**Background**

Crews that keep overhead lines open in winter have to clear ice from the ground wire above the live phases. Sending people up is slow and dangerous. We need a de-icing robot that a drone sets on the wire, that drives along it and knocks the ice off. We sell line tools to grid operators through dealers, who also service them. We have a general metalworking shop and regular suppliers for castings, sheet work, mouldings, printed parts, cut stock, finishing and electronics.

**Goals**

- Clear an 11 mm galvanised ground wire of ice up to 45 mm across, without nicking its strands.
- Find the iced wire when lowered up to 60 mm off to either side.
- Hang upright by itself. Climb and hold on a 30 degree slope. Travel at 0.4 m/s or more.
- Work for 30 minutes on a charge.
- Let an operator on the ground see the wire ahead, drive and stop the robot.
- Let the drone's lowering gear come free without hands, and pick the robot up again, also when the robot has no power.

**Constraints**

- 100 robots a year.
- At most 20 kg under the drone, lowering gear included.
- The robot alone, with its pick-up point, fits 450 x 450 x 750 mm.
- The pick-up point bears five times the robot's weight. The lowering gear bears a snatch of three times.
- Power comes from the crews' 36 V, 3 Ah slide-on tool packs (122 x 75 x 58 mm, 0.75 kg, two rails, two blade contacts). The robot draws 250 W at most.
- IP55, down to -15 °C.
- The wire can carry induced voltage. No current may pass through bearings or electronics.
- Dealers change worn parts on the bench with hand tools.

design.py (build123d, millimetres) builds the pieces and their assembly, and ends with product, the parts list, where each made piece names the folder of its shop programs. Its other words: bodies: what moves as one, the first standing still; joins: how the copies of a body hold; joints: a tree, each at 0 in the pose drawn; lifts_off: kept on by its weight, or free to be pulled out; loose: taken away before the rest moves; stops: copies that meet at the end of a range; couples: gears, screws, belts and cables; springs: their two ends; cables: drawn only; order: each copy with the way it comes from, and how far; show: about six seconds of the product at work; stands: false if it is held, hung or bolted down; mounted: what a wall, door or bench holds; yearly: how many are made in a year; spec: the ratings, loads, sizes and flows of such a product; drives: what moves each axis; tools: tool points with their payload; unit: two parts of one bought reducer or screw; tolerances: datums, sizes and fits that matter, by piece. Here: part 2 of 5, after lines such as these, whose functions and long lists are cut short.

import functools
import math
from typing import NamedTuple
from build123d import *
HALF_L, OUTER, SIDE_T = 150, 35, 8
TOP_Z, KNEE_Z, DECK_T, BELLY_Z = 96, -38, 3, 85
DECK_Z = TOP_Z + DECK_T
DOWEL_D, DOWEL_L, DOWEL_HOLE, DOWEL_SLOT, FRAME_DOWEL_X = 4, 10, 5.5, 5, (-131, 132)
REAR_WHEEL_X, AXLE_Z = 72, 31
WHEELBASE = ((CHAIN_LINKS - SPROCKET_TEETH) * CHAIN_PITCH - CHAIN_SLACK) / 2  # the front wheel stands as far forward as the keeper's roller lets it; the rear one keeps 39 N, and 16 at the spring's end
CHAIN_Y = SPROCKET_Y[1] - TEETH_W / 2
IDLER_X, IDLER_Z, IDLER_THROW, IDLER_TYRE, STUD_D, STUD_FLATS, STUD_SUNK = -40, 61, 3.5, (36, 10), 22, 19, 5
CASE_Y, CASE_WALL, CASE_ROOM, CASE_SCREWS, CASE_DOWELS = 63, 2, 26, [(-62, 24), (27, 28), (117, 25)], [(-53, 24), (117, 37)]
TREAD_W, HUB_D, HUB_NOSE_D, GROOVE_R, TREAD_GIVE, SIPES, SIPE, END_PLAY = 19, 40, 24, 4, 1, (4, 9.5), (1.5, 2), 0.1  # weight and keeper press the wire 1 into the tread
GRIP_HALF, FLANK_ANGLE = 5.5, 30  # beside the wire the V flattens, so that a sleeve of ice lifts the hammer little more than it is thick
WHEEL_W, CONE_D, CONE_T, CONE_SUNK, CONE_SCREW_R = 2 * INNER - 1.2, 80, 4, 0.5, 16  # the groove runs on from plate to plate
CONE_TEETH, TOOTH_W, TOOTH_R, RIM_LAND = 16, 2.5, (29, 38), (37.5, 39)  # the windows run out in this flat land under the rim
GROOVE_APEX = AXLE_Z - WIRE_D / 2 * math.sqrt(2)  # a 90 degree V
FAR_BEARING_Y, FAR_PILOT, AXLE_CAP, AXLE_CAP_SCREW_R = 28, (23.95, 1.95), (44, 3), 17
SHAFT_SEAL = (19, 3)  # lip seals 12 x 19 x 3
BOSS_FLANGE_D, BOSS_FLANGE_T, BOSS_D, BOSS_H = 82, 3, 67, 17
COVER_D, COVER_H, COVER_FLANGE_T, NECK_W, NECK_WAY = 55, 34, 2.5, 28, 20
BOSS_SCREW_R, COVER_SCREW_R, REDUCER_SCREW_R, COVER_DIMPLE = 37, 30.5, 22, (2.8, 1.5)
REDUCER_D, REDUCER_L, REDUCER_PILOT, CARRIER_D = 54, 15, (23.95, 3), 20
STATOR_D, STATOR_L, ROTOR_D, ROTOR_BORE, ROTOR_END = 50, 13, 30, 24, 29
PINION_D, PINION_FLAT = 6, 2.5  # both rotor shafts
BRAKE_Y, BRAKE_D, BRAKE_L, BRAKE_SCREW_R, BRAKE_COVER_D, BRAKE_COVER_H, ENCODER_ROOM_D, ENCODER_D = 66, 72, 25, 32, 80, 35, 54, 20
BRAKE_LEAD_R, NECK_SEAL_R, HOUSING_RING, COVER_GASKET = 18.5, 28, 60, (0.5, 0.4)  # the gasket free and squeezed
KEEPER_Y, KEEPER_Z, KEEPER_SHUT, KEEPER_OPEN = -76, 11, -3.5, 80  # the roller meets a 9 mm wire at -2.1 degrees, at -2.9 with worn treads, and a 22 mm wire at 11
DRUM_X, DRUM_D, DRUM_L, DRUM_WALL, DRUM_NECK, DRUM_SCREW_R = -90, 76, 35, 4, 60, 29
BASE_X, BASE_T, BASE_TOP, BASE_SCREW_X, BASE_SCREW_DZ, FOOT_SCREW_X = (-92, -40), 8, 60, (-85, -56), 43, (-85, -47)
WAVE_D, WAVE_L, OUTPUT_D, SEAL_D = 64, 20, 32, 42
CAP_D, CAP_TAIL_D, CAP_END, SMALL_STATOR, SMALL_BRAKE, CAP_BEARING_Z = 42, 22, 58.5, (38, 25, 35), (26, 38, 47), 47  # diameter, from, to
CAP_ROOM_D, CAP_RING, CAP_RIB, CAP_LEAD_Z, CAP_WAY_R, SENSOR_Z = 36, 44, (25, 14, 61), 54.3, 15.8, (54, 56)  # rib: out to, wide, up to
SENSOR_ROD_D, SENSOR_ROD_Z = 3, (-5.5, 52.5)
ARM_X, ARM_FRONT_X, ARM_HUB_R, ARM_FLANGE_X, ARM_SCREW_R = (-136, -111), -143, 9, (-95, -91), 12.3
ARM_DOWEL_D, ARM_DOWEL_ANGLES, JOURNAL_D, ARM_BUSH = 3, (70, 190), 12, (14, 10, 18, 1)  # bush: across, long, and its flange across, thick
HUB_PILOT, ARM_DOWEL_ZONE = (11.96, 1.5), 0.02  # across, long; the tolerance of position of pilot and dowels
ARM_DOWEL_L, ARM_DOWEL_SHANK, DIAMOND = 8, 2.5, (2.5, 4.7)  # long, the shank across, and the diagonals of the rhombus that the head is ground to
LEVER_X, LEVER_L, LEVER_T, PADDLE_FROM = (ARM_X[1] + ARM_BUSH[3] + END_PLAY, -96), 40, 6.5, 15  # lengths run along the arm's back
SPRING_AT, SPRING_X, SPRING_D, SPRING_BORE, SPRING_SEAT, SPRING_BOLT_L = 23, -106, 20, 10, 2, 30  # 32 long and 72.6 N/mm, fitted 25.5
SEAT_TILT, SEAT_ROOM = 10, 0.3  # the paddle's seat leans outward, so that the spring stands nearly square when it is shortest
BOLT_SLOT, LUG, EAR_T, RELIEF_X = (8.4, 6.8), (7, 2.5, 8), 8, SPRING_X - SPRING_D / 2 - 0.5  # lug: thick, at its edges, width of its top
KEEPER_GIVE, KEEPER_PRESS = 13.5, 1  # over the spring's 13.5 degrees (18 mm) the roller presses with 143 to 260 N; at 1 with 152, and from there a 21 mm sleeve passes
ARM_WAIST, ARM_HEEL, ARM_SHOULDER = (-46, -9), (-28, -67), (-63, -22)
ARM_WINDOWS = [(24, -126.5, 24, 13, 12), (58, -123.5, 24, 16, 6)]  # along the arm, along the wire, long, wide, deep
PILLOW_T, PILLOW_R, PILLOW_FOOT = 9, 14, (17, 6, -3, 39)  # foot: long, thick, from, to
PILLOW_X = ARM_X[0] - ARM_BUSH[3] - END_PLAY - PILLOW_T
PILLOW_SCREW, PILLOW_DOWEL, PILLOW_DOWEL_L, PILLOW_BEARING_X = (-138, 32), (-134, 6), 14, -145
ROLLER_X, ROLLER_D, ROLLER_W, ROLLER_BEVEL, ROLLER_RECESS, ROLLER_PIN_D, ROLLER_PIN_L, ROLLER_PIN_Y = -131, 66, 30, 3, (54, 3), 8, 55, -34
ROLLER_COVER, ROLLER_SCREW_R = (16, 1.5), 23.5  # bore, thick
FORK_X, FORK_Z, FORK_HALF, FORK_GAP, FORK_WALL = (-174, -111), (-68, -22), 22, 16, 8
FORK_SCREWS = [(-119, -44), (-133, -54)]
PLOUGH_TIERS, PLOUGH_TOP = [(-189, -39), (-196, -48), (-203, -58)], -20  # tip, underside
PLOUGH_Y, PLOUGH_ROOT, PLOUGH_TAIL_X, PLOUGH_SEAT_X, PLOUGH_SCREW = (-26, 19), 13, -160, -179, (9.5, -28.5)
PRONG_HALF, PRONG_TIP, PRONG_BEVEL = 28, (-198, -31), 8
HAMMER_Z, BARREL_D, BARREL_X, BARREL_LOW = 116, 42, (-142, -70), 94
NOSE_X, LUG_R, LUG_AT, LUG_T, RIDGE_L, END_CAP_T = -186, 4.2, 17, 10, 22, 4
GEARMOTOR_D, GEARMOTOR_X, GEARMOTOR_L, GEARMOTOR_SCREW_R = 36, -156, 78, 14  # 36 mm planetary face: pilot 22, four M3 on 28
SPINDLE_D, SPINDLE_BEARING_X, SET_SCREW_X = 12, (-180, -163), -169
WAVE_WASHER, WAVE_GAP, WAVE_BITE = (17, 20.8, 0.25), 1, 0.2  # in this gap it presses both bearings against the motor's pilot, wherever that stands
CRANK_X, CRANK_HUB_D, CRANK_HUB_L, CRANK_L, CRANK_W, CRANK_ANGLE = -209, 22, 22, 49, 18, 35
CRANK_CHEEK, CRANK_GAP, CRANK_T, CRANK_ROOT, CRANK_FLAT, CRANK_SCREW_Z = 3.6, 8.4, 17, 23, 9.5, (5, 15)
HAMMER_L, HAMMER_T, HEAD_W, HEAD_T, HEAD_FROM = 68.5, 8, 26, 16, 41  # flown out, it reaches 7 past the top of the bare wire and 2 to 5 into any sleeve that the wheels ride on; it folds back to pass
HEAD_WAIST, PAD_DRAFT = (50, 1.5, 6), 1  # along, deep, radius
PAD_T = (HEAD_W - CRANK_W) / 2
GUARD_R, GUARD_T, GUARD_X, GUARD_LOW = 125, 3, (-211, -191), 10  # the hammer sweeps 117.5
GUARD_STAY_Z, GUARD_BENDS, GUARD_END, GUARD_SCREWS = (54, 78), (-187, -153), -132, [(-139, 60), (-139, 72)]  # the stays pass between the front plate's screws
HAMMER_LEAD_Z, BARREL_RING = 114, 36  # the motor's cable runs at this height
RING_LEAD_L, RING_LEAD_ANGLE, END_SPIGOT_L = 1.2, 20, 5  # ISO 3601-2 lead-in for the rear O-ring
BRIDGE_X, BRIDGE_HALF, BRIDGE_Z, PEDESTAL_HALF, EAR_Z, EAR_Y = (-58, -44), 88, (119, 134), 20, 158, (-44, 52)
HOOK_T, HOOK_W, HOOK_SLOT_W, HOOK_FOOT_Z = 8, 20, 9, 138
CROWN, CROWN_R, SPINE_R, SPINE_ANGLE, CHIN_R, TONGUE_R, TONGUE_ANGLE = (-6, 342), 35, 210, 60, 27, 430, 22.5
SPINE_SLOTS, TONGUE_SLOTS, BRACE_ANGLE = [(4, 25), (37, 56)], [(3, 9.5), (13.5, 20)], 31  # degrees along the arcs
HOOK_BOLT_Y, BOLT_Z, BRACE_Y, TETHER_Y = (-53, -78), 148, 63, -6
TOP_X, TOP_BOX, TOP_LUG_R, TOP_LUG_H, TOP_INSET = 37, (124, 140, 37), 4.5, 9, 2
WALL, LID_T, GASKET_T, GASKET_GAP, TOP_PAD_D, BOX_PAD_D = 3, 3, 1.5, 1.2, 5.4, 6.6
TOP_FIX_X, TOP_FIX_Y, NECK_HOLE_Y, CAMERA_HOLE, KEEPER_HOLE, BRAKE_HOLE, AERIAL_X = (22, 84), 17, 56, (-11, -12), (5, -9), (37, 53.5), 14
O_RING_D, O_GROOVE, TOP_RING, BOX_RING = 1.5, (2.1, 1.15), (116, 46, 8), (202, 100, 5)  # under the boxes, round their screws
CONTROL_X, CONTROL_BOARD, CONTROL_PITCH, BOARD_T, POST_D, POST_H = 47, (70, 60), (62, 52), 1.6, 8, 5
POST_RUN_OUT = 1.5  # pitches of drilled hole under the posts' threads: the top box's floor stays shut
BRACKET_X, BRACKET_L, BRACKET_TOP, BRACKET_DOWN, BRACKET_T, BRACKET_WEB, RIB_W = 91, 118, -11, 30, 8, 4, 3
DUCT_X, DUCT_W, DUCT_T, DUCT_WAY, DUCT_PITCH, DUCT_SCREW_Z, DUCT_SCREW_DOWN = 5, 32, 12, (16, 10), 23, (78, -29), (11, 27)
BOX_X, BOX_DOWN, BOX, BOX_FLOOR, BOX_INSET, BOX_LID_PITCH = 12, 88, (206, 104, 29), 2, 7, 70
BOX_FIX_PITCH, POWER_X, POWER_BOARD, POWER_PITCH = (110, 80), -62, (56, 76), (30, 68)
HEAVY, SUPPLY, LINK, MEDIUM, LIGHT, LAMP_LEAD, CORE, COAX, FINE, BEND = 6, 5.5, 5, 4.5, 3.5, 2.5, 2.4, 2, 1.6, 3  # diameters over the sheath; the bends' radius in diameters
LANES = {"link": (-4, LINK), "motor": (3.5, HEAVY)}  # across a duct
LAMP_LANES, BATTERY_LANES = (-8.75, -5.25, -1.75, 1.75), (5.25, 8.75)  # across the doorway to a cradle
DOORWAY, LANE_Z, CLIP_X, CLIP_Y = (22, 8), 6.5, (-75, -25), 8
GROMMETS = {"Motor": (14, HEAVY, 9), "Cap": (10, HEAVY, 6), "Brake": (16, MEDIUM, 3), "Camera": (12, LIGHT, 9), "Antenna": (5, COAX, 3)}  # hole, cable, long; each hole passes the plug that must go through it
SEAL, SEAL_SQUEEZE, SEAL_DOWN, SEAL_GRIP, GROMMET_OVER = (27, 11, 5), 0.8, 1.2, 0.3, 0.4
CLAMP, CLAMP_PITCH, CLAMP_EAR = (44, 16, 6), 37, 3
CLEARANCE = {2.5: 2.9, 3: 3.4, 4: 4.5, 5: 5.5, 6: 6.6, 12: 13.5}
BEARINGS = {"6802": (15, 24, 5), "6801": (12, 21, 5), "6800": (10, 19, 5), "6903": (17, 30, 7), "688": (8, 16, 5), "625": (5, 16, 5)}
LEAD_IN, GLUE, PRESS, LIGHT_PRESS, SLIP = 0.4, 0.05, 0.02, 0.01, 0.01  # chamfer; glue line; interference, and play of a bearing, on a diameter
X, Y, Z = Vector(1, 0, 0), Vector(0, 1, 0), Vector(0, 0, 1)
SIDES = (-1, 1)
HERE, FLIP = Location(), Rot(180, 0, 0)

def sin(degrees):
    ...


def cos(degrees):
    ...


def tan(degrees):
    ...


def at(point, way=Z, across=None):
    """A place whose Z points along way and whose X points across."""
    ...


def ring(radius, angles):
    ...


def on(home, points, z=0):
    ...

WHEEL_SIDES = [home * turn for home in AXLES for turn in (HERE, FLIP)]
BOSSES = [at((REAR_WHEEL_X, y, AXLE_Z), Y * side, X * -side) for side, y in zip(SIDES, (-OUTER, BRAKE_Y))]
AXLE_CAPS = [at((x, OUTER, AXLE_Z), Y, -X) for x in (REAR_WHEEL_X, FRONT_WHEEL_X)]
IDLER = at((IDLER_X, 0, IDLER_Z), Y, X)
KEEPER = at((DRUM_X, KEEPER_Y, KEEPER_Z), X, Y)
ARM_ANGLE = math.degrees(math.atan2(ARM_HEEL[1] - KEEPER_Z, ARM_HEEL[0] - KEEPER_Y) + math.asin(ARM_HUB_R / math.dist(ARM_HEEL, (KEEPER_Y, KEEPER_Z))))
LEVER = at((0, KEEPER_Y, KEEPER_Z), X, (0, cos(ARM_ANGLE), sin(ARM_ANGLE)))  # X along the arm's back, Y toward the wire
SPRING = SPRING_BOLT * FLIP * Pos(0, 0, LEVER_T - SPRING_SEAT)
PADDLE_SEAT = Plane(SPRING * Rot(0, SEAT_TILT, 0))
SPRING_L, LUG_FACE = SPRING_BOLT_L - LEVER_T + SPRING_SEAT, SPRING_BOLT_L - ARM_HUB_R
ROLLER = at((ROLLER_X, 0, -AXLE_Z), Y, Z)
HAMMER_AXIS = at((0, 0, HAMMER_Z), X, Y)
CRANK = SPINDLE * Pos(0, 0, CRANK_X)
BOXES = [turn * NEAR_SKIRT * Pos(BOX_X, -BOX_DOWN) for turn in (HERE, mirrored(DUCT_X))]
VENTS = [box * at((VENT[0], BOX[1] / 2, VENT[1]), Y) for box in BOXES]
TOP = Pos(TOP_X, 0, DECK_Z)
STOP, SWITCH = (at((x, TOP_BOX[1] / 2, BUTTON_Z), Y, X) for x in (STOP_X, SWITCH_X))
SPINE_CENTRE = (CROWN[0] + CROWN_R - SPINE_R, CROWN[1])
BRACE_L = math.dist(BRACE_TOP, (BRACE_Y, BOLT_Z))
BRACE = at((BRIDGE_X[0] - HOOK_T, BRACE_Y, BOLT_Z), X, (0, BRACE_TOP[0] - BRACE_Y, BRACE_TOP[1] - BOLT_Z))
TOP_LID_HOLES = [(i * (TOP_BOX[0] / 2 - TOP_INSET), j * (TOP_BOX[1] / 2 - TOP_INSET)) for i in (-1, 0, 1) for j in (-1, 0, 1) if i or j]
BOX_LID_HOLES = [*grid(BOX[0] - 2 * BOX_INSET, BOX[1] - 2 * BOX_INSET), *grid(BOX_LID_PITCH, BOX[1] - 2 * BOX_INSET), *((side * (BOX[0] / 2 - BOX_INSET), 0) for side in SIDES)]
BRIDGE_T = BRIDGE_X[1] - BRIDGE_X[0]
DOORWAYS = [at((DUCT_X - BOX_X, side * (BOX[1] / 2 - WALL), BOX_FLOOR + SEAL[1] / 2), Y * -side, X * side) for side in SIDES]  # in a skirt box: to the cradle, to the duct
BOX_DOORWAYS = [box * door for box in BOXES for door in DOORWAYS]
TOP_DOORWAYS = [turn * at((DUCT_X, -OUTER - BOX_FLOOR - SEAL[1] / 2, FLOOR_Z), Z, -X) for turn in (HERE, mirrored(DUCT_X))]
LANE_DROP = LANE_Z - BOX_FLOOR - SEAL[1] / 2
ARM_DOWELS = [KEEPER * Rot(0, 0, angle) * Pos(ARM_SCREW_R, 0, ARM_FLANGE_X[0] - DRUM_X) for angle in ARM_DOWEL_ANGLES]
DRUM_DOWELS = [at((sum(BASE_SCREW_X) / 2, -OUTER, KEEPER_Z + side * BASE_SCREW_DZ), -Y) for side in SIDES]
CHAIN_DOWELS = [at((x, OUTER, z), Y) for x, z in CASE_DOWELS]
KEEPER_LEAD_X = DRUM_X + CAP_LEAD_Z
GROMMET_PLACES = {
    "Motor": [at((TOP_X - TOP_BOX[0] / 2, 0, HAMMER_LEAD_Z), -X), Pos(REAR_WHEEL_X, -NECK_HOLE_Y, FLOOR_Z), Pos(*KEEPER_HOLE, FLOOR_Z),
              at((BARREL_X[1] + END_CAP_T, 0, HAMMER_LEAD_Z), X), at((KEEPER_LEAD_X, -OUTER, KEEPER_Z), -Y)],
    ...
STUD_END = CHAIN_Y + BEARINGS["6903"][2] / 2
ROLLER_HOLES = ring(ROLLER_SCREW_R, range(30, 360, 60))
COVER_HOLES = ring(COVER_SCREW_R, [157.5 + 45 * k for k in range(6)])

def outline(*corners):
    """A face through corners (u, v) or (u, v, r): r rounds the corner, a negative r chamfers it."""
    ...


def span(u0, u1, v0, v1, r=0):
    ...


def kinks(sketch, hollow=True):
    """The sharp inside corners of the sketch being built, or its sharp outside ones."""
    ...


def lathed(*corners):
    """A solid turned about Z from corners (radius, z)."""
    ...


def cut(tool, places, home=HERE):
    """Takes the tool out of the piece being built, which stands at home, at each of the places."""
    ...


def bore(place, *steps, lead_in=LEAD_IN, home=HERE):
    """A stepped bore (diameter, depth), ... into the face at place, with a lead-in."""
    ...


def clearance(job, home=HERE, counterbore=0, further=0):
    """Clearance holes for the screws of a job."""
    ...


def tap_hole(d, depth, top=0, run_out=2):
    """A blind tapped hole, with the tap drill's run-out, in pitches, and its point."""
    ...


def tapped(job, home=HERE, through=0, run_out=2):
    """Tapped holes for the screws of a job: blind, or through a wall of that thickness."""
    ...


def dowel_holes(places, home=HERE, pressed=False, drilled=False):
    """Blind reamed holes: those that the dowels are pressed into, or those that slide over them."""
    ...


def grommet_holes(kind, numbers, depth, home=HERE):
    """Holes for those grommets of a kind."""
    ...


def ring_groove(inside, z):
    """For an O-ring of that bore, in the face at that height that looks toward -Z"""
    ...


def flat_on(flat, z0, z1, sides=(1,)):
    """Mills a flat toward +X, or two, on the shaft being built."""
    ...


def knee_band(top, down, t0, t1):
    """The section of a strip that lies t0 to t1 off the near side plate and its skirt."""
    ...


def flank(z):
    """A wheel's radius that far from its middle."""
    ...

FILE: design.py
def make_wheel_cone():
    """Leads the wire from the side plate into the tread, and carries a sleeve of ice from 40 to 54 across on its narrow teeth, to crack it"""
    z0, z1, rim, foot = TREAD_W / 2, WHEEL_W / 2, CONE_D / 2, flank(TREAD_W / 2) - CONE_SUNK
    back, (low, high) = rim - 2 - z1, RIM_LAND
    on_cone = lambda r: z0 + (r - foot) / tan(FLANK_ANGLE)
    with BuildPart() as cone:
        add(lathed((HUB_NOSE_D / 2, z0, -LEAD_IN), (foot, z0), (low, on_cone(low)), (low, on_cone(high)), (high, on_cone(high)), (rim, on_cone(rim)), (rim, z1),
                   (back + z1, z1), (back + z0 + CONE_T, z0 + CONE_T), (HUB_NOSE_D / 2, z0 + CONE_T)))
        with BuildSketch(Plane.XY.offset(z0)) as windows:
            Circle(TOOTH_R[1])
            Circle(TOOTH_R[0], mode=Mode.SUBTRACT)
            with PolarLocations(sum(TOOTH_R) / 2, CONE_TEETH):
                Rectangle(TOOTH_R[1] - TOOTH_R[0] + 2, TOOTH_W, mode=Mode.SUBTRACT)
            fillet(windows.vertices(), 3.2)
        extrude(amount=z1 - z0, mode=Mode.SUBTRACT)
        clearance("cone", WHEEL_SIDES[0])
    return cone.part


def make_idler_stud():  # an eccentric: a spanner turns it about its screw to tighten the chain
    d, _, w = BEARINGS["6903"]
    r = (d + LIGHT_PRESS) / 2
    with BuildPart() as stud:
        add(lathed((0, OUTER), (STUD_D / 2, OUTER), (STUD_D / 2, STUD_END - w), (r, STUD_END - w), (r, STUD_END, -0.3), (0, STUD_END)))
        flat_on(STUD_FLATS / 2, OUTER, OUTER + 8, SIDES)
        clearance("idler", IDLER, counterbore=STUD_SUNK)
    return stud.part


def case_outline(wall):
    """Round both sprockets, the idler wherever it is set, and the brake's seat."""
    with BuildSketch() as shape:
        with Locations((REAR_WHEEL_X - WHEELBASE / 2, AXLE_Z)):
            SlotCenterToCenter(WHEELBASE, 2 * (CASE_ROOM + wall))
        with Locations((REAR_WHEEL_X, AXLE_Z)):
            Circle(BRAKE_COVER_D / 2 - CASE_WALL + wall)
        with Locations((IDLER_X + IDLER_THROW, IDLER_Z)):
            Circle(IDLER_TYRE[0] / 2 + IDLER_THROW + 1 + wall)
        if wall:
            add(span(REAR_WHEEL_X, CASE_SCREWS[2][0] + 4.5, CASE_SCREWS[2][1] - 4.5, CASE_DOWELS[1][1] + 4.5, 4))
        fillet(kinks(shape), 8 - wall)
    return shape.sketch


def make_chain_case():  # keeps ice and fingers from the chain, and carries the brake
    face, (seal_d, seal_t) = Plane.XZ.offset(-OUTER), SHAFT_SEAL
    with BuildPart() as case:
        extrude(face * case_outline(CASE_WALL), OUTER - CASE_Y)
        add(BOSSES[1] * lathed((0, CASE_Y - BRAKE_Y), (BRAKE_COVER_D / 2, CASE_Y - BRAKE_Y), (BRAKE_COVER_D / 2, 0), (0, 0)))
        with BuildSketch(face):
            add(case_outline(0))
            with Locations(CASE_SCREWS[1]):
                Circle(4.5, mode=Mode.SUBTRACT)
            SlotArc(Edge.make_line(CASE_SCREWS[0], CASE_DOWELS[0]), 9, mode=Mode.SUBTRACT)
        extrude(amount=OUTER + CASE_WALL - CASE_Y, mode=Mode.SUBTRACT)
        with BuildSketch(face):  # it straddles the duct
            add(span(DUCT_X - DUCT_W / 2 - 0.3, DUCT_X + DUCT_W / 2 + 0.3, KNEE_Z, TOP_Z))
        extrude(amount=-DUCT_T - 0.3, mode=Mode.SUBTRACT)
        bore(BOSSES[1], (FAR_PILOT[0] + 0.05, BRAKE_Y - CASE_Y + CASE_WALL - seal_t), (seal_d, BRAKE_Y - CASE_Y + CASE_WALL))
        bore(at((REAR_WHEEL_X, CHAIN_Y, AXLE_Z - BRAKE_COVER_D / 2), -Z), (3.2, CASE_WALL + 0.1), lead_in=0)  # drain
        dowel_holes(CHAIN_DOWELS)
        clearance("chain case")
        tapped("brake", through=BRAKE_Y - CASE_Y + CASE_WALL)
    return case.part


def make_axle_cap():
    (pilot, depth), (flange, t) = FAR_PILOT, AXLE_CAP
    with BuildPart() as cap:
        add(lathed((10, -depth), (pilot / 2, -depth, -0.3), (pilot / 2, 0), (flange / 2, 0), (flange / 2, t, -0.5), (10, t)))
        clearance("axle cap", AXLE_CAPS[0])
    return cap.part


def make_brake_cover():
    r, rim, room, floor = BRAKE_D / 2 + 0.05, BRAKE_COVER_D / 2, ENCODER_ROOM_D / 2, BRAKE_COVER_H - WALL
    with BuildPart() as cover:
        add(lathed((r, GASKET_GAP, -LEAD_IN), (rim, GASKET_GAP), (rim, BRAKE_COVER_H, -1), (0, BRAKE_COVER_H), (0, floor + 0.5), (ENCODER_D / 2 + GLUE, floor + 0.5), (ENCODER_D / 2 + GLUE, floor), (room, floor), (room, BRAKE_L), (r, BRAKE_L)))
        clearance("brake", BOSSES[1])
        grommet_holes("Brake", [2], WALL, BOSSES[1])
    return cover.part


def make_brake_gasket():
    return sleeve(BRAKE_D + 0.4, BRAKE_COVER_D, 0, GASKET_T)


def make_gear_housing():
    r, top = REDUCER_D / 2 + 0.025, BOSS_H - COVER_GASKET[1]
    with BuildPart() as housing:
        add(lathed((r, 0, -0.5), (BOSS_FLANGE_D / 2, 0), (BOSS_FLANGE_D / 2, BOSS_FLANGE_T, -0.5), (BOSS_D / 2, BOSS_FLANGE_T), (BOSS_D / 2, top, -0.3), (r, top, -0.5)))
        ring_groove(HOUSING_RING, 0)
        clearance("boss", BOSSES[0])
        tapped("cover", BOSSES[0])
    return housing.part


def make_cover_gasket():
    return lid(Circle(BOSS_D / 2), COVER_HOLES, CLEARANCE[2.5], COVER_GASKET[0], Circle(REDUCER_D / 2 + 0.2))


def make_motor_cover():
    top, floor, seat = DECK_Z - 0.2 - AXLE_Z, COVER_H - 2, BOSS_H + STATOR_L
    with BuildPart() as cover:
        for d, z0, z1 in ((BOSS_D, BOSS_H, BOSS_H + COVER_FLANGE_T), (COVER_D, BOSS_H + COVER_FLANGE_T, COVER_H)):
            with BuildSketch(Plane.XY.offset(z0)) as keyhole:
                Circle(d / 2)
                add(span(-NECK_W / 2, NECK_W / 2, 0, top))
                fillet(kinks(keyhole), 5.5)
            extrude(amount=z1 - z0)
        for d, z0 in ((BOSS_D, BOSS_FLANGE_T + 0.2), (BOSS_FLANGE_D, 0)):  # the neck steps down over the gear housing
            with BuildSketch(Plane.XY.offset(z0)):
                add(span(-NECK_W / 2, NECK_W / 2, 0, top))
                Circle(d / 2 + 0.3, mode=Mode.SUBTRACT)
            extrude(amount=BOSS_H - z0)
        with BuildSketch(Plane.XY.offset(BOSS_H)):  # spigot
            Circle(REDUCER_D / 2)
        extrude(amount=-1.5)
        with BuildSketch():  # stator seat and cable way
            Circle(STATOR_D / 2 + GLUE)
            add(span(-NECK_WAY / 2, NECK_WAY / 2, 0, top))
        extrude(amount=seat, mode=Mode.SUBTRACT)
        with BuildSketch(Plane.XY.offset(seat)):
            Circle(STATOR_D / 2 - 2)
        extrude(amount=floor - seat, mode=Mode.SUBTRACT)
        d, w = BEARINGS["688"][0] - SLIP, BEARINGS["688"][2]
        add(lathed((0, ROTOR_END - w), (d / 2, ROTOR_END - w, -LEAD_IN), (d / 2, ROTOR_END), (d / 2 + 1.2, ROTOR_END), (d / 2 + 1.2, floor), (0, floor)))  # the rotor bearing's stub
        clearance("cover", BOSSES[0])
        for place in on(HERE, ring(COVER_SCREW_R, range(180, 361, 45)), BOSS_H + COVER_FLANGE_T):  # the small holes between its screws
            bore(place, COVER_DIMPLE, lead_in=0)
    return cover.part


def make_travel_rotor_shaft():
    seat, (_, d, w) = ROTOR_BORE / 2 - GLUE, BEARINGS["688"]
    with BuildPart() as shaft:
        add(lathed((0, 9), (PINION_D / 2 - 0.01, 9, -LEAD_IN), (PINION_D / 2 - 0.01, BOSS_H), (seat + 1, BOSS_H), (seat + 1, BOSS_H + 1), (seat, BOSS_H + 1), (seat, ROTOR_END, -0.5),
                   ((d - LIGHT_PRESS) / 2, ROTOR_END, -LEAD_IN), ((d - LIGHT_PRESS) / 2, ROTOR_END - w), (6.5, ROTOR_END - w), (6.5, ROTOR_END - w - 2), (0, ROTOR_END - w - 2)))
        flat_on(PINION_FLAT, 9, REDUCER_L + 0.5)
    return shaft.part


# Keeper


def make_keeper_drum():
    with BuildPart() as drum:
        with BuildSketch(Plane.YZ.offset(BASE_X[0])):
            add(knee_band(BASE_TOP, BRACKET_DOWN, 0, BASE_T))
        extrude(amount=BASE_X[1] - BASE_X[0])
        with BuildSketch(Plane.YZ.offset(DRUM_X)) as barrel:
            with Locations((KEEPER_Y, KEEPER_Z)):
                Circle(DRUM_D / 2)
            add(span(KEEPER_Y, -OUTER - BASE_T, KEEPER_Z - DRUM_NECK / 2, KEEPER_Z + DRUM_NECK / 2))
            add(span(-OUTER - BASE_T, -OUTER, KEEPER_Z - DRUM_D / 2, KEEPER_Z + DRUM_D / 2))
            fillet(kinks(barrel), 4.2)
        extrude(amount=DRUM_L)
        bore(KEEPER * Pos(0, 0, DRUM_L), (WAVE_D + 0.04, DRUM_L - DRUM_WALL), lead_in=0.3)
        bore(KEEPER * FLIP, (SEAL_D, DRUM_WALL))
        with BuildSketch(Plane.XZ.offset(OUTER)):  # room for the cable's grommet
            add(span(KEEPER_LEAD_X - 9, BASE_X[1], KEEPER_Z - 9.5, KEEPER_Z + 9.5))
        extrude(amount=BASE_T, mode=Mode.SUBTRACT)
        dowel_holes(DRUM_DOWELS, drilled=True)
        for job in ("drum face", "drum base", "drum foot"):
            clearance(job)
    return drum.part


def make_drum_cap():  # the leads of motor, brake and encoder meet in its rib, and are joined to one cable on the bench
    z0, (_, d, w), (out, wide, high) = DRUM_WALL + WAVE_L, BEARINGS["625"], CAP_RIB
    stator, brake, room, seat = SMALL_STATOR[0] / 2 + GLUE, SMALL_BRAKE[0] / 2 + GLUE, CAP_ROOM_D / 2, (d - LIGHT_PRESS) / 2
    with BuildPart() as cap:
        add(lathed((0, z0), (WAVE_D / 2, z0, -0.5), (WAVE_D / 2, DRUM_L), (0, DRUM_L)))
        for across, top in ((CAP_D, CAP_BEARING_Z + 2.5), (CAP_TAIL_D, CAP_END), (wide, high)):
            with BuildSketch(Plane.XY.offset(DRUM_L)) as tier:
                Circle(across / 2)
                add(outline((0, -wide / 2), (out, -wide / 2, 1), (out, wide / 2, 1), (0, wide / 2)))
                if across > wide:
                    fillet(kinks(tier), 3.2)
            extrude(amount=top - DRUM_L)
        add(lathed((0, z0), (stator + LEAD_IN, z0), (stator, z0 + LEAD_IN), (stator, SMALL_STATOR[2]), (room, SMALL_STATOR[2]), (room, CAP_BEARING_Z - 1), (brake, CAP_BEARING_Z - 1), (brake, CAP_BEARING_Z),
                   (seat, CAP_BEARING_Z, -LEAD_IN), (seat, CAP_BEARING_Z + w), (6.6, CAP_BEARING_Z + w), (6.6, SENSOR_Z[1]), (0, SENSOR_Z[1])), mode=Mode.SUBTRACT)
        bore(Pos(CAP_WAY_R, 0, CAP_BEARING_Z - 1) * FLIP, (4, SENSOR_Z[1] - CAP_BEARING_Z + 1), lead_in=0)
        bore(GROMMET_PLACES["Cap"][0], (GROMMETS["Cap"][0], out - CAP_WAY_R), (3.2, out - 6), lead_in=0, home=KEEPER)
        ring_groove(CAP_RING, z0)
        clearance("drum cap", KEEPER)
    return cap.part


def make_keeper_rotor_shaft():  # hollow, for the sensor rod
    r, seat, (_, z0, z1), (d, _, w), way = PINION_D / 2 - 0.01, 8 - GLUE, SMALL_STATOR, BEARINGS["625"], SENSOR_ROD_D / 2 + 0.15
    with BuildPart() as shaft:
        add(lathed((way, 15), (r, 15, -LEAD_IN), (r, z0), (seat + 1, z0), (seat + 1, z0 + 1), (seat, z0 + 1), (seat, z1 - 1, -LEAD_IN), (r, z1 - 1), (r, CAP_BEARING_Z),
                   ((d - SLIP) / 2, CAP_BEARING_Z), ((d - SLIP) / 2, CAP_BEARING_Z + w, -0.3), (way, CAP_BEARING_Z + w)))
        flat_on(PINION_FLAT, 15, z0 - 0.5)
        flat_on(PINION_FLAT + 0.1, SMALL_BRAKE[1] - 0.5, CAP_BEARING_Z)
    return shaft.part


def make_sensor_rod():  # brings the keeper's own angle to the encoder, which so knows it at switch-on
    return sleeve(0, SENSOR_ROD_D, *SENSOR_ROD_Z)


def tangent(point, turn):
    """Where a line from point touches the keeper arm's hub."""
    dy, dz = point[0] - KEEPER_Y, point[1] - KEEPER_Z
    a = math.degrees(math.atan2(dz, dy) + turn * math.acos(ARM_HUB_R / math.hypot(dy, dz)))
    return KEEPER_Y + ARM_HUB_R * cos(a), KEEPER_Z + ARM_HUB_R * sin(a)


ARM_BACK = Plane(LEVER * at((0, -ARM_HUB_R, 0), -Y, X))


def make_keeper_hub():
    """The reducer turns it. The arm hangs on its journal, and its lever drives the arm shut through the spring and open through the spring's bolt."""
    seat, top = (BEARINGS["6800"][0] - 2 * SLIP) / 2, LEVER_T - ARM_HUB_R
    with BuildSketch() as lever:
        Circle(ARM_HUB_R)
        add(outline((0, -ARM_HUB_R), (LEVER_L, -ARM_HUB_R, 2), (LEVER_L, top), (0, top)))
        fillet(kinks(lever), 6.2)
    with BuildPart() as hub:
        extrude(Plane(LEVER).offset(LEVER_X[0]) * lever.sketch, LEVER_X[1] - LEVER_X[0])
        with BuildSketch(Plane(LEVER).offset(SPRING_X)):  # the paddle is as wide as the spring
            add(lever.sketch)
            add(span(PADDLE_FROM, LEVER_L, -ARM_HUB_R, top), mode=Mode.INTERSECT)
        extrude(amount=-SPRING_D / 2)
        with BuildSketch(Plane(LEVER).offset(LEVER_X[1])):
            add(lever.sketch)
            Circle(OUTPUT_D / 2, mode=Mode.INTERSECT)
        extrude(amount=ARM_FLANGE_X[0] - LEVER_X[1])
        z0, z1 = ARM_FLANGE_X
        add(LEVER * lathed((0, z0), (OUTPUT_D / 2, z0), (OUTPUT_D / 2, z1), (HUB_PILOT[0] / 2, z1), (HUB_PILOT[0] / 2, z1 + HUB_PILOT[1], -LEAD_IN), (0, z1 + HUB_PILOT[1])))
        z0, z1, r = PILLOW_BEARING_X, PILLOW_BEARING_X + BEARINGS["6800"][2], JOURNAL_D / 2 - 0.03
        add(LEVER * lathed((0, z0), (seat, z0, -LEAD_IN), (seat, z1), (r, z1), (r, LEVER_X[0]), (0, LEVER_X[0])))
        bore(LEVER * Pos(0, 0, ARM_FLANGE_X[1] + HUB_PILOT[1]), (SENSOR_ROD_D + GLUE, ARM_FLANGE_X[1] + HUB_PILOT[1] - DRUM_X - SENSOR_ROD_Z[0]), lead_in=0)
        with BuildSketch(PADDLE_SEAT):  # the spring's seat, open at its sides
            Circle(SPRING_D / 2 + SEAT_ROOM)
            Rectangle(0.6 * SPRING_D, SPRING_D + 1)
        extrude(amount=LEVER_T, mode=Mode.SUBTRACT)
        with BuildSketch(PADDLE_SEAT):  # the bolt leans in this slot as the arm gives
            SlotOverall(*BOLT_SLOT)
        extrude(amount=-LEVER_T, mode=Mode.SUBTRACT)
        clearance("arm")
        for place in ARM_DOWELS:
            bore(place * FLIP, (ARM_DOWEL_SHANK - PRESS, ARM_FLANGE_X[1] - ARM_FLANGE_X[0]), lead_in=0)
    return hub.part


def make_keeper_arm():
    (thick, edge, top), near, far = LUG, SPRING_AT - SPRING_D / 2, SPRING_AT + SPRING_D / 2
    lug = outline((near, LUG_FACE), (far, LUG_FACE), (far, LUG_FACE + edge), *((SPRING_AT + side * top / 2, LUG_FACE + thick, 2) for side in (1, -1)), (near, LUG_FACE + edge))
    stop = lambda along: (along, along * tan(KEEPER_GIVE) + (LEVER_T - ARM_HUB_R) / cos(KEEPER_GIVE))
    with BuildSketch() as lever:
        with Locations((KEEPER_Y, KEEPER_Z)):
            Circle(ARM_HUB_R)
        add(outline(tangent(ARM_WAIST, 1), (*ARM_WAIST, 20), (-FORK_HALF, FORK_Z[1]), (-FORK_HALF, ARM_HEEL[1]), (*ARM_HEEL, 3), tangent(ARM_HEEL, -1)))
    with BuildPart() as arm:
        extrude(Plane.YZ.offset(ARM_X[0]) * lever.sketch, ARM_X[1] - ARM_X[0])
        with BuildSketch(Plane.YZ.offset(ARM_FRONT_X)):  # the thicker end that takes the roller's pin
            add(lever.sketch)
            add(outline((ARM_WAIST[0] + 8, ARM_WAIST[1] + 6), (0, 0), (0, -80), (ARM_SHOULDER[0] - 20, -80), (ARM_SHOULDER[0] - 20, ARM_SHOULDER[1] - 16)), mode=Mode.INTERSECT)
        extrude(amount=ARM_X[0] - ARM_FRONT_X)
        with BuildSketch(Plane(LEVER).offset(RELIEF_X)):  # room for spring and paddle; the paddle meets its ledge before the spring is solid
            add(outline((-2 * ARM_HUB_R, -LUG_FACE), (LEVER_L + 5, -LUG_FACE), (*stop(LEVER_L + 5), 3.2), stop(far + 2), (far + 2, LUG_FACE), (-2 * ARM_HUB_R, LUG_FACE)))
            Circle(ARM_HUB_R, mode=Mode.SUBTRACT)
        extrude(amount=ARM_X[1] - RELIEF_X, mode=Mode.SUBTRACT)
        with BuildSketch(Plane(LEVER).offset(RELIEF_X)) as ear:  # the ear that carries the lug
            add(Rot(0, 0, -ARM_ANGLE) * Pos(-KEEPER_Y, -KEEPER_Z) * lever.sketch)
            add([lug, outline((near, 0), (near, LUG_FACE), (far, LUG_FACE + edge), (far + 14, LUG_FACE - 10))])
            fillet(kinks(ear), 6.2)
        extrude(amount=-EAR_T)
        extrude(Plane(LEVER).offset(RELIEF_X) * lug, SPRING_X + SPRING_D / 2 - RELIEF_X)  # the spring presses on this lug
        for along, x, length, width, depth in ARM_WINDOWS:
            with BuildSketch(ARM_BACK):
                with Locations((along, x)):
                    RectangleRounded(length, width, 4.5)
            extrude(amount=-depth, mode=Mode.SUBTRACT)
        bore(LEVER * Pos(0, 0, ARM_X[1]), (ARM_BUSH[0] - PRESS, ARM_X[1] - ARM_X[0]), lead_in=0)
        bore(SPRING * Pos(0, 0, SPRING_L) * FLIP, (5, thick), lead_in=0)  # M5, for the ISO 7379 shoulder screw
        bore(at((ROLLER_X, -FORK_HALF, -AXLE_Z), Y), (ROLLER_PIN_D + 0.02, -ROLLER_PIN_Y - FORK_HALF + 1.5))
        tapped("fork")
        tapped("roller pin", through=ROLLER_X - ARM_FRONT_X)
    return arm.part


def make_keeper_pillow():
    length, t, z0, z1 = PILLOW_FOOT
    _, d, w = BEARINGS["6800"]
    with BuildPart() as pillow:
        with BuildSketch(Plane.YZ.offset(PILLOW_X)):
            add(span(-OUTER - t, -OUTER, z0, z1))
        extrude(amount=length)
        with BuildSketch(Plane.YZ.offset(PILLOW_X)) as web:
            add(span(KEEPER_Y, -OUTER, KEEPER_Z - PILLOW_R, KEEPER_Z + PILLOW_R))
            add(span(-OUTER - t, -OUTER, z0, z1))
            with Locations((KEEPER_Y, KEEPER_Z)):
                Circle(PILLOW_R)
            fillet(kinks(web), 2.2)
            add(span(KEEPER_Y + PILLOW_R, -OUTER - t - 1, KEEPER_Z - 8, KEEPER_Z + 8, 3.5), mode=Mode.SUBTRACT)
        extrude(amount=PILLOW_T)
        seat = PILLOW_BEARING_X + w - PILLOW_X
        bore(at((PILLOW_X, KEEPER_Y, KEEPER_Z), -X), (d - LIGHT_PRESS, seat), (d - 2.5, seat + 1), (JOURNAL_D + 1, PILLOW_T))  # the bearing is pressed in on the bench, and floats on the hub's greased journal
        bore(at((PILLOW_DOWEL[0], -OUTER, PILLOW_DOWEL[1]), Y), (DOWEL_D + PRESS, t))
        clearance("pillow")
    return pillow.part

def make_roller_fork():
    (x0, x1), (z0, z1) = FORK_X, FORK_Z
    with BuildPart() as fork:
        with BuildSketch(Plane.XZ):
            add(outline((x0, z1), (x0, z0, 30), (x1, z0, 6), (x1, z1)))
        extrude(amount=FORK_HALF, both=True)
        with BuildSketch(Plane.XY.offset(z0)):
            add(span(x0 + FORK_WALL, x1, -FORK_GAP, FORK_GAP))
        extrude(amount=z1 - z0, mode=Mode.SUBTRACT)
        bore(ROLLER * Pos(0, 0, FORK_HALF), (ROLLER_PIN_D + 0.02, 2 * FORK_HALF))
        for x, z in FORK_SCREWS:  # the screws and their driver pass the far cheek
            bore(at((x, FORK_HALF, z), Y), (11, FORK_HALF - FORK_GAP), lead_in=0)
        clearance("fork")
        tapped("plough", through=FORK_WALL)
    return fork.part


def make_keeper_roller():
    rim, half, (recess, depth), (_, d, w) = ROLLER_D / 2, ROLLER_W / 2, ROLLER_RECESS, BEARINGS["6800"]
    side = lambda s: [(d / 2 - 1.5, s * (half - depth - w)), ((d - LIGHT_PRESS) / 2, s * (half - depth - w)), ((d - LIGHT_PRESS) / 2, s * (half - depth), -LEAD_IN), (recess / 2, s * (half - depth)), (recess / 2, s * half, -0.5), (rim, s * half, -ROLLER_BEVEL)]
    with BuildPart() as roller:
        add(lathed(*side(-1), (rim, GROOVE_APEX - rim), (GROOVE_APEX, 0, GROOVE_R), (rim, rim - GROOVE_APEX), *side(1)[::-1]))
        tapped("roller cover", ROLLER)
    return roller.part


def make_roller_cover():  # keeps a bearing in the roller
    return lid(Circle(ROLLER_RECESS[0] / 2 - 0.4), ROLLER_HOLES, CLEARANCE[2.5], ROLLER_COVER[1], Circle(ROLLER_COVER[0] / 2))


def make_roller_sleeve():
    r, seat, face = ROLLER_PIN_D / 2 + 0.015, (BEARINGS["6800"][0] - SLIP) / 2, ROLLER_W / 2 - ROLLER_RECESS[1]
    with BuildPart() as sleeve:
        add(lathed((r, 0), (seat, 0, -0.3), (seat, face), (seat + 1.4, face), (seat + 1.4, FORK_GAP - END_PLAY), (r, FORK_GAP - END_PLAY, -LEAD_IN)))
    return sleeve.part


def make_ice_plough():
    back, face, gap, (tip_x, tip_z) = FORK_X[0], PLOUGH_SEAT_X, FORK_HALF + 0.1, PRONG_TIP
    step, bottom = PLOUGH_TIERS[0][1], PLOUGH_TIERS[-1][1]
    with BuildPart() as plough:
        top = PLOUGH_TOP
        for tip, low in PLOUGH_TIERS:  # blunt wedges, each a step ahead of the one above
            wing = lambda side, y: [(face, side * gap, 4.2), (face - 5, side * gap), (face - 5, side * PRONG_HALF), (back, side * PRONG_HALF)] if low == step else [(face, y), (back, y)]
            near, far = ([(tip, side * 3), (face, side * PLOUGH_ROOT, 4.2), *wing(side, y)] for side, y in zip(SIDES, PLOUGH_Y))
            with BuildSketch(Plane.XY.offset(low)):
                add(outline(*near, *far[::-1]))
            extrude(amount=top - low)
            top = low
        for side in SIDES:  # two pointed cheeks stand beside the wedges, and hug the fork
            with BuildSketch(Plane.XZ.offset(side * gap)):
                add(outline((tip_x, tip_z), (tip_x + PRONG_BEVEL, PLOUGH_TOP), (back, PLOUGH_TOP), (PLOUGH_TAIL_X, step + 2), (PLOUGH_TAIL_X, step), (tip_x + PRONG_BEVEL, step)))
            extrude(amount=side * (PRONG_HALF - gap))
        with BuildSketch(Plane.XZ.offset(gap)):  # the near one runs on down, a step further in
            add(outline((back, step), (PLOUGH_TAIL_X, step), (PLOUGH_TAIL_X, step - 4), (back, bottom)))
        extrude(amount=-PLOUGH_Y[0] - gap)
        clearance("plough", counterbore=12)
    return plough.part


# Hammer


def barrel_section():
    with BuildSketch() as section:
        Circle(BARREL_D / 2)
        add(span(-BARREL_D / 2, BARREL_D / 2, BARREL_LOW - HAMMER_Z, 0))
    return section.sketch


def make_hammer_barrel():
    with BuildPart() as barrel:
        extrude(Plane.XY.offset(BARREL_X[0]) * barrel_section(), BARREL_X[1] - BARREL_X[0])
        with BuildSketch(Plane.XY.offset(BARREL_X[0])) as ridged:
            add(barrel_section())
            with Locations(*((side * LUG_AT, LUG_AT) for side in SIDES)):
                Circle(LUG_R)
            fillet(kinks(ridged), 3.2)
        extrude(amount=RIDGE_L)
        with BuildSketch(Plane.XY.offset(BARREL_X[0])):
            Circle(GEARMOTOR_D / 2 + 0.15)
        extrude(amount=BARREL_X[1] - BARREL_X[0], mode=Mode.SUBTRACT)
        wide, deep = O_GROOVE  # the front O-ring is squeezed against the nose, the rear one on the cap's spigot
        bore(Pos(0, 0, BARREL_X[0]) * FLIP, (BARREL_RING + 2 * wide, deep), lead_in=0)
        r, floor = BARREL_RING / 2 + deep, -RING_LEAD_L - wide
        cut(lathed((0, 0), (r + RING_LEAD_L * tan(RING_LEAD_ANGLE), 0), (r, -RING_LEAD_L), (r, floor), (0, floor)), [Pos(0, 0, BARREL_X[1])])
        for job in ("nose", "end cap", "barrel"):
            tapped(job, HAMMER_AXIS)
    return barrel.part


def make_hammer_nose():
    front, d, w = SPINDLE_BEARING_X[0] - WAVE_GAP, *BEARINGS["6801"][1:]
    with BuildPart() as nose:
        add(lathed((0, NOSE_X), (BARREL_D / 2, NOSE_X, -1), (BARREL_D / 2, BARREL_X[0]), (0, BARREL_X[0])))
        with BuildSketch(Plane.XY.offset(BARREL_X[0])) as lugs:
            Circle(BARREL_D / 2)
            with GridLocations(2 * LUG_AT, 2 * LUG_AT, 2, 2):
                Circle(LUG_R)
            fillet(kinks(lugs), 3.2)
        extrude(amount=-LUG_T)
        depth = lambda x: BARREL_X[0] - x
        bore(Pos(0, 0, BARREL_X[0]), (GEARMOTOR_D + 0.2, depth(GEARMOTOR_X)), (22.02, depth(SPINDLE_BEARING_X[1] + w)), (d + SLIP, depth(front)), (17, depth(NOSE_X)))  # it slides off its bearings, which frees the set screw
        bore(Pos(0, 0, NOSE_X) * FLIP, SHAFT_SEAL)
        clearance("gearmotor", HAMMER_AXIS)
        clearance("nose", HAMMER_AXIS)
    return nose.part


def make_barrel_cap():
    with BuildPart() as cap:
        extrude(Plane.XY.offset(BARREL_X[1]) * barrel_section(), END_CAP_T)
        add(lathed((0, BARREL_X[1] - END_SPIGOT_L), (BARREL_RING / 2, BARREL_X[1] - END_SPIGOT_L, -LEAD_IN), (BARREL_RING / 2, BARREL_X[1]), (0, BARREL_X[1])))
        grommet_holes("Motor", [4], END_CAP_T + END_SPIGOT_L, HAMMER_AXIS)
        clearance("end cap", HAMMER_AXIS)
    return cap.part


def make_hammer_spindle():
    r, seat, w, (front, rear) = SPINDLE_D / 2, (SPINDLE_D + LIGHT_PRESS) / 2, BEARINGS["6801"][2], SPINDLE_BEARING_X
    with BuildPart() as spindle:
        add(lathed((0, CRANK_X), (r - 0.01, CRANK_X, -0.8), (r - 0.01, front - 0.5), (seat, front), (seat, front + w), (7.4, front + w), (7.4, rear), (seat, rear), (seat, rear + w - 0.3, -LEAD_IN),
                   (4.01, rear + w - 0.3, -0.3), (4.01, front + w + 0.5), (0, front + w + 0.5)))
        cut(Solid.make_cylinder(2.5, 8), [at((0, 0, SET_SCREW_X), X)])  # M5, onto the motor shaft's flat
        cut(Solid.make_cylinder(1.5, 2 * SPINDLE_D), [at((0, -SPINDLE_D, CRANK_X + z), Y) for z in CRANK_SCREW_Z])
    return spindle.part


def make_hammer_crank():
    with BuildPart() as crank:
        with BuildSketch() as web:
            Circle(CRANK_HUB_D / 2)
            SlotCenterPoint((CRANK_L / 2, 0), (CRANK_L, 0), CRANK_W)
            fillet(kinks(web), 6)
        extrude(amount=CRANK_T)
        with BuildSketch():
            Circle(CRANK_HUB_D / 2)
        extrude(amount=CRANK_HUB_L)
        with BuildSketch(Plane.XY.offset(CRANK_CHEEK)):  # the fork
            add(span(CRANK_ROOT, CRANK_L + CRANK_W, -CRANK_W, CRANK_W))
        extrude(amount=CRANK_GAP, mode=Mode.SUBTRACT)
        with BuildSketch():  # a seat for the screws' heads
            add(span(-CRANK_W, CRANK_W, CRANK_FLAT, CRANK_W))
        extrude(amount=CRANK_HUB_L, mode=Mode.SUBTRACT)
        bore(Pos(0, 0, CRANK_HUB_L), (SPINDLE_D, CRANK_HUB_L))
        bore(Pos(CRANK_L, 0, 0) * FLIP, (6.02, CRANK_CHEEK))
        bore(Pos(CRANK_L, 0, CRANK_T), (5, CRANK_T - CRANK_CHEEK - CRANK_GAP), lead_in=0)  # M5, for the ISO 7379 shoulder screw
        clearance("crank", CRANK, further=2)
    return crank.part


def hammer_outline():
    along, deep, r = HEAD_WAIST
    with BuildSketch() as shape:
        Circle(CRANK_W / 2)
        add(outline((0, -CRANK_W / 2), (HAMMER_L - PAD_T - 1, -CRANK_W / 2, 5), (HAMMER_L - PAD_T - 1, CRANK_W / 2, 5), (0, CRANK_W / 2)))
        with Locations(*((along, side * (CRANK_W / 2 + r - deep)) for side in SIDES)):
            Circle(r, mode=Mode.SUBTRACT)
    return shape.sketch


def make_hammer():
    with BuildPart() as hammer:
        extrude(hammer_outline(), HAMMER_T / 2, both=True)
        with BuildSketch():
            add(hammer_outline())
            add(span(HEAD_FROM, HAMMER_L, -HEAD_W, HEAD_W), mode=Mode.INTERSECT)
        extrude(amount=HEAD_T / 2, both=True)
        bore(Pos(0, 0, HAMMER_T / 2), (8 - PRESS, HAMMER_T))
    return hammer.part


def make_hammer_pad():
    """It cracks ice, and is all that meets the strands, even with the rear wheel on the thickest sleeve.
    The hammer is changed at 1 mm of wear."""
    with BuildPart() as pad:
        with BuildSketch() as head:
            add(outline((HEAD_FROM, -HEAD_W / 2, 2), (HAMMER_L + 1, -HEAD_W / 2), (HAMMER_L + 1, HEAD_W / 2), (HEAD_FROM, HEAD_W / 2, 2)))
            Circle(HAMMER_L, mode=Mode.INTERSECT)
            fillet(kinks(head, hollow=False), 2)
        extrude(amount=HEAD_T / 2, both=True, taper=PAD_DRAFT)
        extrude(hammer_outline(), HEAD_T / 2, both=True, mode=Mode.SUBTRACT)
    return pad.part


def make_hammer_guard():  # a hoop of bent sheet round the hammer's sweep, open at the wire and before the camera
    (x0, x1), (z0, z1), (a, b), out, foot = GUARD_X, GUARD_STAY_Z, GUARD_BENDS, GUARD_R + GUARD_T, OUTER + GUARD_T
    hoop = lambda r, low: outline((-r, low), (r, low), (r, HAMMER_Z + r, r - 5), (-r, HAMMER_Z + r, r - 5))
    shift = GUARD_T * tan(math.degrees(math.atan2(GUARD_R - OUTER, b - a)) / 2)
    with BuildPart() as guard:
        with BuildSketch(Plane.YZ.offset(x0)):
            add(hoop(out, GUARD_LOW))
            add(hoop(GUARD_R, GUARD_LOW - 1), mode=Mode.SUBTRACT)
        extrude(amount=x1 - x0)
        with BuildSketch(Plane.XY.offset(z0)):  # the stays, bent in to the side plates
            for side in SIDES:
                add(outline((x1, side * GUARD_R), (a, side * GUARD_R, 3), (b, side * OUTER, 6), (GUARD_END, side * OUTER),
                            (GUARD_END, side * foot), (b + shift, side * foot, 3), (a + shift, side * out, 6), (x1, side * out)))
        extrude(amount=z1 - z0)
        clearance("guard")
    return guard.part


# Hook


def arc(centre, radius, start, end):
    return Edge.make_circle(radius, Plane((*centre, 0)), min(start, end), max(start, end))


def make_hook():
    chin = (CROWN[0] - CROWN_R - CHIN_R, CROWN[1])
    tongue = (chin[0], chin[1] - CHIN_R + TONGUE_R)
    spine_line = Wire([arc(SPINE_CENTRE, SPINE_R, -SPINE_ANGLE, 0), arc(CROWN, CROWN_R, 0, 180), arc(chin, CHIN_R, -90, 0), arc(tongue, TONGUE_R, -90 - TONGUE_ANGLE, -90)])
    with BuildPart() as hook:
        with BuildSketch(Plane.YZ.offset(BRIDGE_X[0])) as plate:
            SlotArc(spine_line, HOOK_W)
            add(outline((-BRIDGE_HALF, HOOK_FOOT_Z), (EAR_Y[0], HOOK_FOOT_Z), (EAR_Y[0], EAR_Z, 6), (EAR_Y[0] - 20, EAR_Z + 6), (-BRIDGE_HALF + 10, EAR_Z + 2), (-BRIDGE_HALF, EAR_Z + 2)))
            fillet([v for v in kinks(plate) if v.X > -BRIDGE_HALF + 12], 3.2)
            for a, b in SPINE_SLOTS:
                SlotArc(arc(SPINE_CENTRE, SPINE_R, -b, -a), HOOK_SLOT_W, mode=Mode.SUBTRACT)
            for a, b in TONGUE_SLOTS:
                SlotArc(arc(tongue, TONGUE_R, -90 - b, -90 - a), HOOK_SLOT_W, mode=Mode.SUBTRACT)
        extrude(amount=HOOK_T)
        clearance("hook")
        clearance("brace")
    return hook.part


def make_hook_brace():
    with BuildPart() as brace:
        with BuildSketch():
            SlotCenterPoint((BRACE_L / 2, 0), (BRACE_L, 0), HOOK_W - 2)
        extrude(amount=HOOK_T)
        clearance("brace", BRACE)
    return brace.part


def make_hook_bridge():
    low, high = BRIDGE_Z
    with BuildPart() as bridge:
        with BuildSketch(Plane.YZ.offset(BRIDGE_X[0])):
            add(outline((-PEDESTAL_HALF, DECK_Z), (PEDESTAL_HALF, DECK_Z), (PEDESTAL_HALF, low, 8), (BRIDGE_HALF, low, 3), (BRIDGE_HALF, EAR_Z, 16), (EAR_Y[1], EAR_Z, 6), (EAR_Y[1], high, 4.5),
                        (EAR_Y[0], high, 4.5), (EAR_Y[0], EAR_Z, 6), (-BRIDGE_HALF, EAR_Z, 3), (-BRIDGE_HALF, low, 3), (-PEDESTAL_HALF, low, 8)))
        extrude(amount=BRIDGE_T)
        with BuildSketch(Plane.YZ.offset(BRIDGE_X[0])):  # the hook's foot lies in this rebate
            add(span(-BRIDGE_HALF, 0, HOOK_FOOT_Z, EAR_Z))
        extrude(amount=HOOK_T, mode=Mode.SUBTRACT)
        with BuildSketch(Plane.YZ.offset(BRIDGE_X[1])):  # and the brace's nut in this one
            add(span(0, BRIDGE_HALF, HOOK_FOOT_Z, EAR_Z))
        extrude(amount=HOOK_T - BRIDGE_T, mode=Mode.SUBTRACT)
        bore(at((BRIDGE_X[0], 0, HAMMER_LEAD_Z), -X), (GROMMETS["Motor"][0], BRIDGE_T))
        clearance("hook")
        clearance("brace")
        tapped("bridge")
        cut(tap_hole(5, 10), [Pos(sum(BRIDGE_X) / 2, TETHER_Y, high)])
    return bridge.part


# Boxes


def top_rim():
    with BuildSketch() as rim:
        RectangleRounded(*TOP_BOX[:2], 3)
        with Locations(*TOP_LID_HOLES):
            Circle(TOP_LUG_R)
        fillet(kinks(rim), 3.2)
    return rim.sketch


def room(length, width, holes, boss_r, blend):
    """The inside of a box, with a boss standing in from the wall at each lid screw."""
    x, y = length / 2 - WALL, width / 2 - WALL
    with BuildSketch() as inside:
        Rectangle(2 * x, 2 * y)
        for u, v in holes:
            near_x, near_y = x - abs(u) < 2 * boss_r, y - abs(v) < 2 * boss_r
            with Locations((u + math.copysign(10, u) * near_x, v + math.copysign(10, v) * near_y)):
                RectangleRounded(2 * boss_r + 20 * near_x, 2 * boss_r + 20 * near_y, boss_r - 0.5, mode=Mode.SUBTRACT)
        fillet(kinks(inside, hollow=False), blend)
    return inside.sketch


def top_room():
    return room(*TOP_BOX[:2], TOP_LID_HOLES, TOP_LUG_R, 4.2)


def box_room():
    return room(*BOX[:2], BOX_LID_HOLES, 5, 4.2)


def pads(holes, d, rim_z):
    """Pads that stand through the gasket, for the lid to be screwed down on"""
    with BuildSketch(Plane.XY.offset(rim_z)) as tops:
        with Locations(*holes):
            Circle(d / 2)
    extrude(tops.sketch, GASKET_GAP)


def o_ring_groove(length, width, r):
    """In the underside of the box being built"""
    wide, deep = O_GROOVE
    with BuildSketch() as way:
        RectangleRounded(length + wide, width + wide, r + wide / 2)
        RectangleRounded(length - wide, width - wide, r - wide / 2, mode=Mode.SUBTRACT)
    extrude(way.sketch, deep, mode=Mode.SUBTRACT)


def make_top_box():
    with BuildPart() as box:
        with BuildSketch():
            RectangleRounded(*TOP_BOX[:2], 3)
        extrude(amount=TOP_BOX[2])
        extrude(Plane.XY.offset(TOP_BOX[2]) * top_rim(), -TOP_LUG_H)
        extrude(Plane.XY.offset(WALL) * top_room(), TOP_BOX[2], mode=Mode.SUBTRACT)
        pads(TOP_LID_HOLES, TOP_PAD_D, TOP_BOX[2])
        with BuildSketch(Plane.XY.offset(WALL)):  # posts for the control board
            with Locations((CONTROL_X - TOP_X, 0)), GridLocations(*CONTROL_PITCH, 2, 2):
                Circle(POST_D / 2)
        extrude(amount=POST_H)
        with BuildSketch(*(Plane(TOP.inverse() * door) for door in TOP_DOORWAYS)):  # ways to the ducts
            SlotOverall(*DOORWAY)
        extrude(amount=-WALL, mode=Mode.SUBTRACT)
        for place, d in ((STOP, 16.2), (SWITCH, 12.2)):
            bore(place, (d, WALL), lead_in=0, home=TOP)
        grommet_holes("Motor", [1, 2, 3], 10, TOP)
        for kind in ("Brake", "Camera", "Antenna"):
            grommet_holes(kind, [1], WALL, TOP)
        o_ring_groove(*TOP_RING)
        clearance("top box", TOP)
        tapped("top lid", TOP)
        tapped("control board", TOP, run_out=POST_RUN_OUT)  # one post is left bare, and bonds the board's ground to the frame
        tapped("seal cup", TOP, through=WALL)
        tapped("radome", TOP, through=WALL)
    return box.part


def lid(rim, holes, d, thickness, opening=None):
    with BuildPart() as plate:
        with BuildSketch():
            add(rim)
            if opening:
                add(opening, mode=Mode.SUBTRACT)
            with Locations(*holes):
                Circle(d / 2, mode=Mode.SUBTRACT)
        extrude(amount=thickness)
    return plate.part


def make_top_lid():
    return lid(top_rim(), TOP_LID_HOLES, CLEARANCE[3], LID_T)


def make_top_gasket():
    return lid(top_rim(), TOP_LID_HOLES, TOP_PAD_D + 0.2, GASKET_T, top_room())


def box_rim():
    return span(-BOX[0] / 2, BOX[0] / 2, -BOX[1] / 2, BOX[1] / 2, 5)


def make_skirt_box():
    with BuildPart() as box:
        extrude(box_rim(), BOX[2])
        extrude(Plane.XY.offset(BOX_FLOOR) * box_room(), BOX[2], mode=Mode.SUBTRACT)
        with BuildSketch(Plane.XY.offset(BOX_FLOOR)):  # posts for the power board
            with Locations((POWER_X, 0)), GridLocations(*POWER_PITCH, 2, 2):
                Circle(POST_D / 2)
        extrude(amount=POST_H)
        pads(BOX_LID_HOLES, BOX_PAD_D, BOX[2])
        with BuildSketch(*(Plane(door * Pos(0, LANE_DROP)) for door in DOORWAYS)):
            SlotOverall(*DOORWAY)
        extrude(amount=-WALL, mode=Mode.SUBTRACT)
        bore(VENTS[0], (6, WALL), lead_in=0, home=BOXES[0])  # M6
        o_ring_groove(*BOX_RING)
        clearance("box", BOXES[0])
        clearance("module", BOXES[0])
        clearance("seal saddle", BOXES[0])
        tapped("box lid", BOXES[0])
        tapped("power board", BOXES[0], through=BOX_FLOOR + POST_H)
    return box.part


def make_box_lid():
    return lid(box_rim(), BOX_LID_HOLES, CLEARANCE[4], LID_T)


def make_box_gasket():
    return lid(box_rim(), BOX_LID_HOLES, BOX_PAD_D + 0.2, GASKET_T, box_room())


def cable_seal(shape, holes, thickness):
    """A pad with a hole (u, v, cable) for each cable. A knife slits it to each hole, which isn't drawn"""
    with BuildPart() as seal:
        with BuildSketch():
            add(shape)
            for u, v, d in holes:
                with Locations((u, v)):
                    Circle((d - SEAL_GRIP) / 2, mode=Mode.SUBTRACT)
        extrude(amount=thickness)
    return seal.part


def make_duct_seal():
    return cable_seal(Rectangle(*SEAL[:2]), [(u, LANE_DROP, d) for u, d in LANES.values()], SEAL[2])


def make_cradle_seal():
    return cable_seal(Rectangle(*SEAL[:2]), [(-u, LANE_DROP, d) for lanes, d in ((LAMP_LANES, LAMP_LEAD), (BATTERY_LANES, CORE)) for u in lanes], SEAL[2])


def make_neck_seal():
    return cable_seal(span(-NECK_WAY / 2 - 0.5, NECK_WAY / 2 + 0.5, -STATOR_L / 2 - 0.5, STATOR_L / 2 + COVER_GASKET[1] + 0.5), [(0, BOSS_H + STATOR_L / 2 + OUTER - NECK_HOLE_Y, HEAVY)], WALL)


def make_seal_cup():  # squeezes a seal on the top box's floor, and so round its cables
    (wide, high, t), (length, width, height) = SEAL, CLAMP
    with BuildPart() as cup:
        with BuildSketch():
            RectangleRounded(length, width, 3)
        extrude(amount=CLAMP_EAR)
        with BuildSketch():
            RectangleRounded(wide + 4, width, 2)
        extrude(amount=height)
        with BuildSketch():
            Rectangle(wide, high)
        extrude(amount=t - SEAL_SQUEEZE, mode=Mode.SUBTRACT)
        with BuildSketch():
            with Locations((0, LANE_DROP / 2)):
                SlotOverall(*DOORWAY)
        extrude(amount=height, mode=Mode.SUBTRACT)
        clearance("seal cup", TOP_DOORWAYS[0])
    return cup.part


def make_seal_saddle():  # drops over a skirt box's cables, and squeezes their seal against wall and floor
    (wide, high, t), half = SEAL, CLAMP[0] / 2
    floor, depth = Plane.XZ.offset(high / 2), t + 4
    with BuildPart() as saddle:
        with BuildSketch(floor):
            add(outline((-half, 0.1, -3.5), (half, 0.1, -3.5), (half, depth, 2), (-half, depth, 2)))
        extrude(amount=-CLAMP_EAR)
        with BuildSketch(floor):
            add(span(-wide / 2 - 2, wide / 2 + 2, 0.1, depth))
        extrude(amount=-high - 2.5)
        with BuildSketch(Plane.YZ):
            add(outline((-high / 2, 0), (high / 2 - SEAL_DOWN, 0), (high / 2 - SEAL_DOWN, t - SEAL_SQUEEZE), (1.5 - high / 2, t - SEAL_SQUEEZE), (-high / 2, t)))
        extrude(amount=wide / 2, both=True, mode=Mode.SUBTRACT)
        with BuildSketch():
            add(span(-DOORWAY[0] / 2, DOORWAY[0] / 2, -high, LANE_DROP + DOORWAY[1] / 2, 2))
        extrude(amount=depth, mode=Mode.SUBTRACT)
        clearance("seal saddle", BOX_DOORWAYS[0])
    return saddle.part
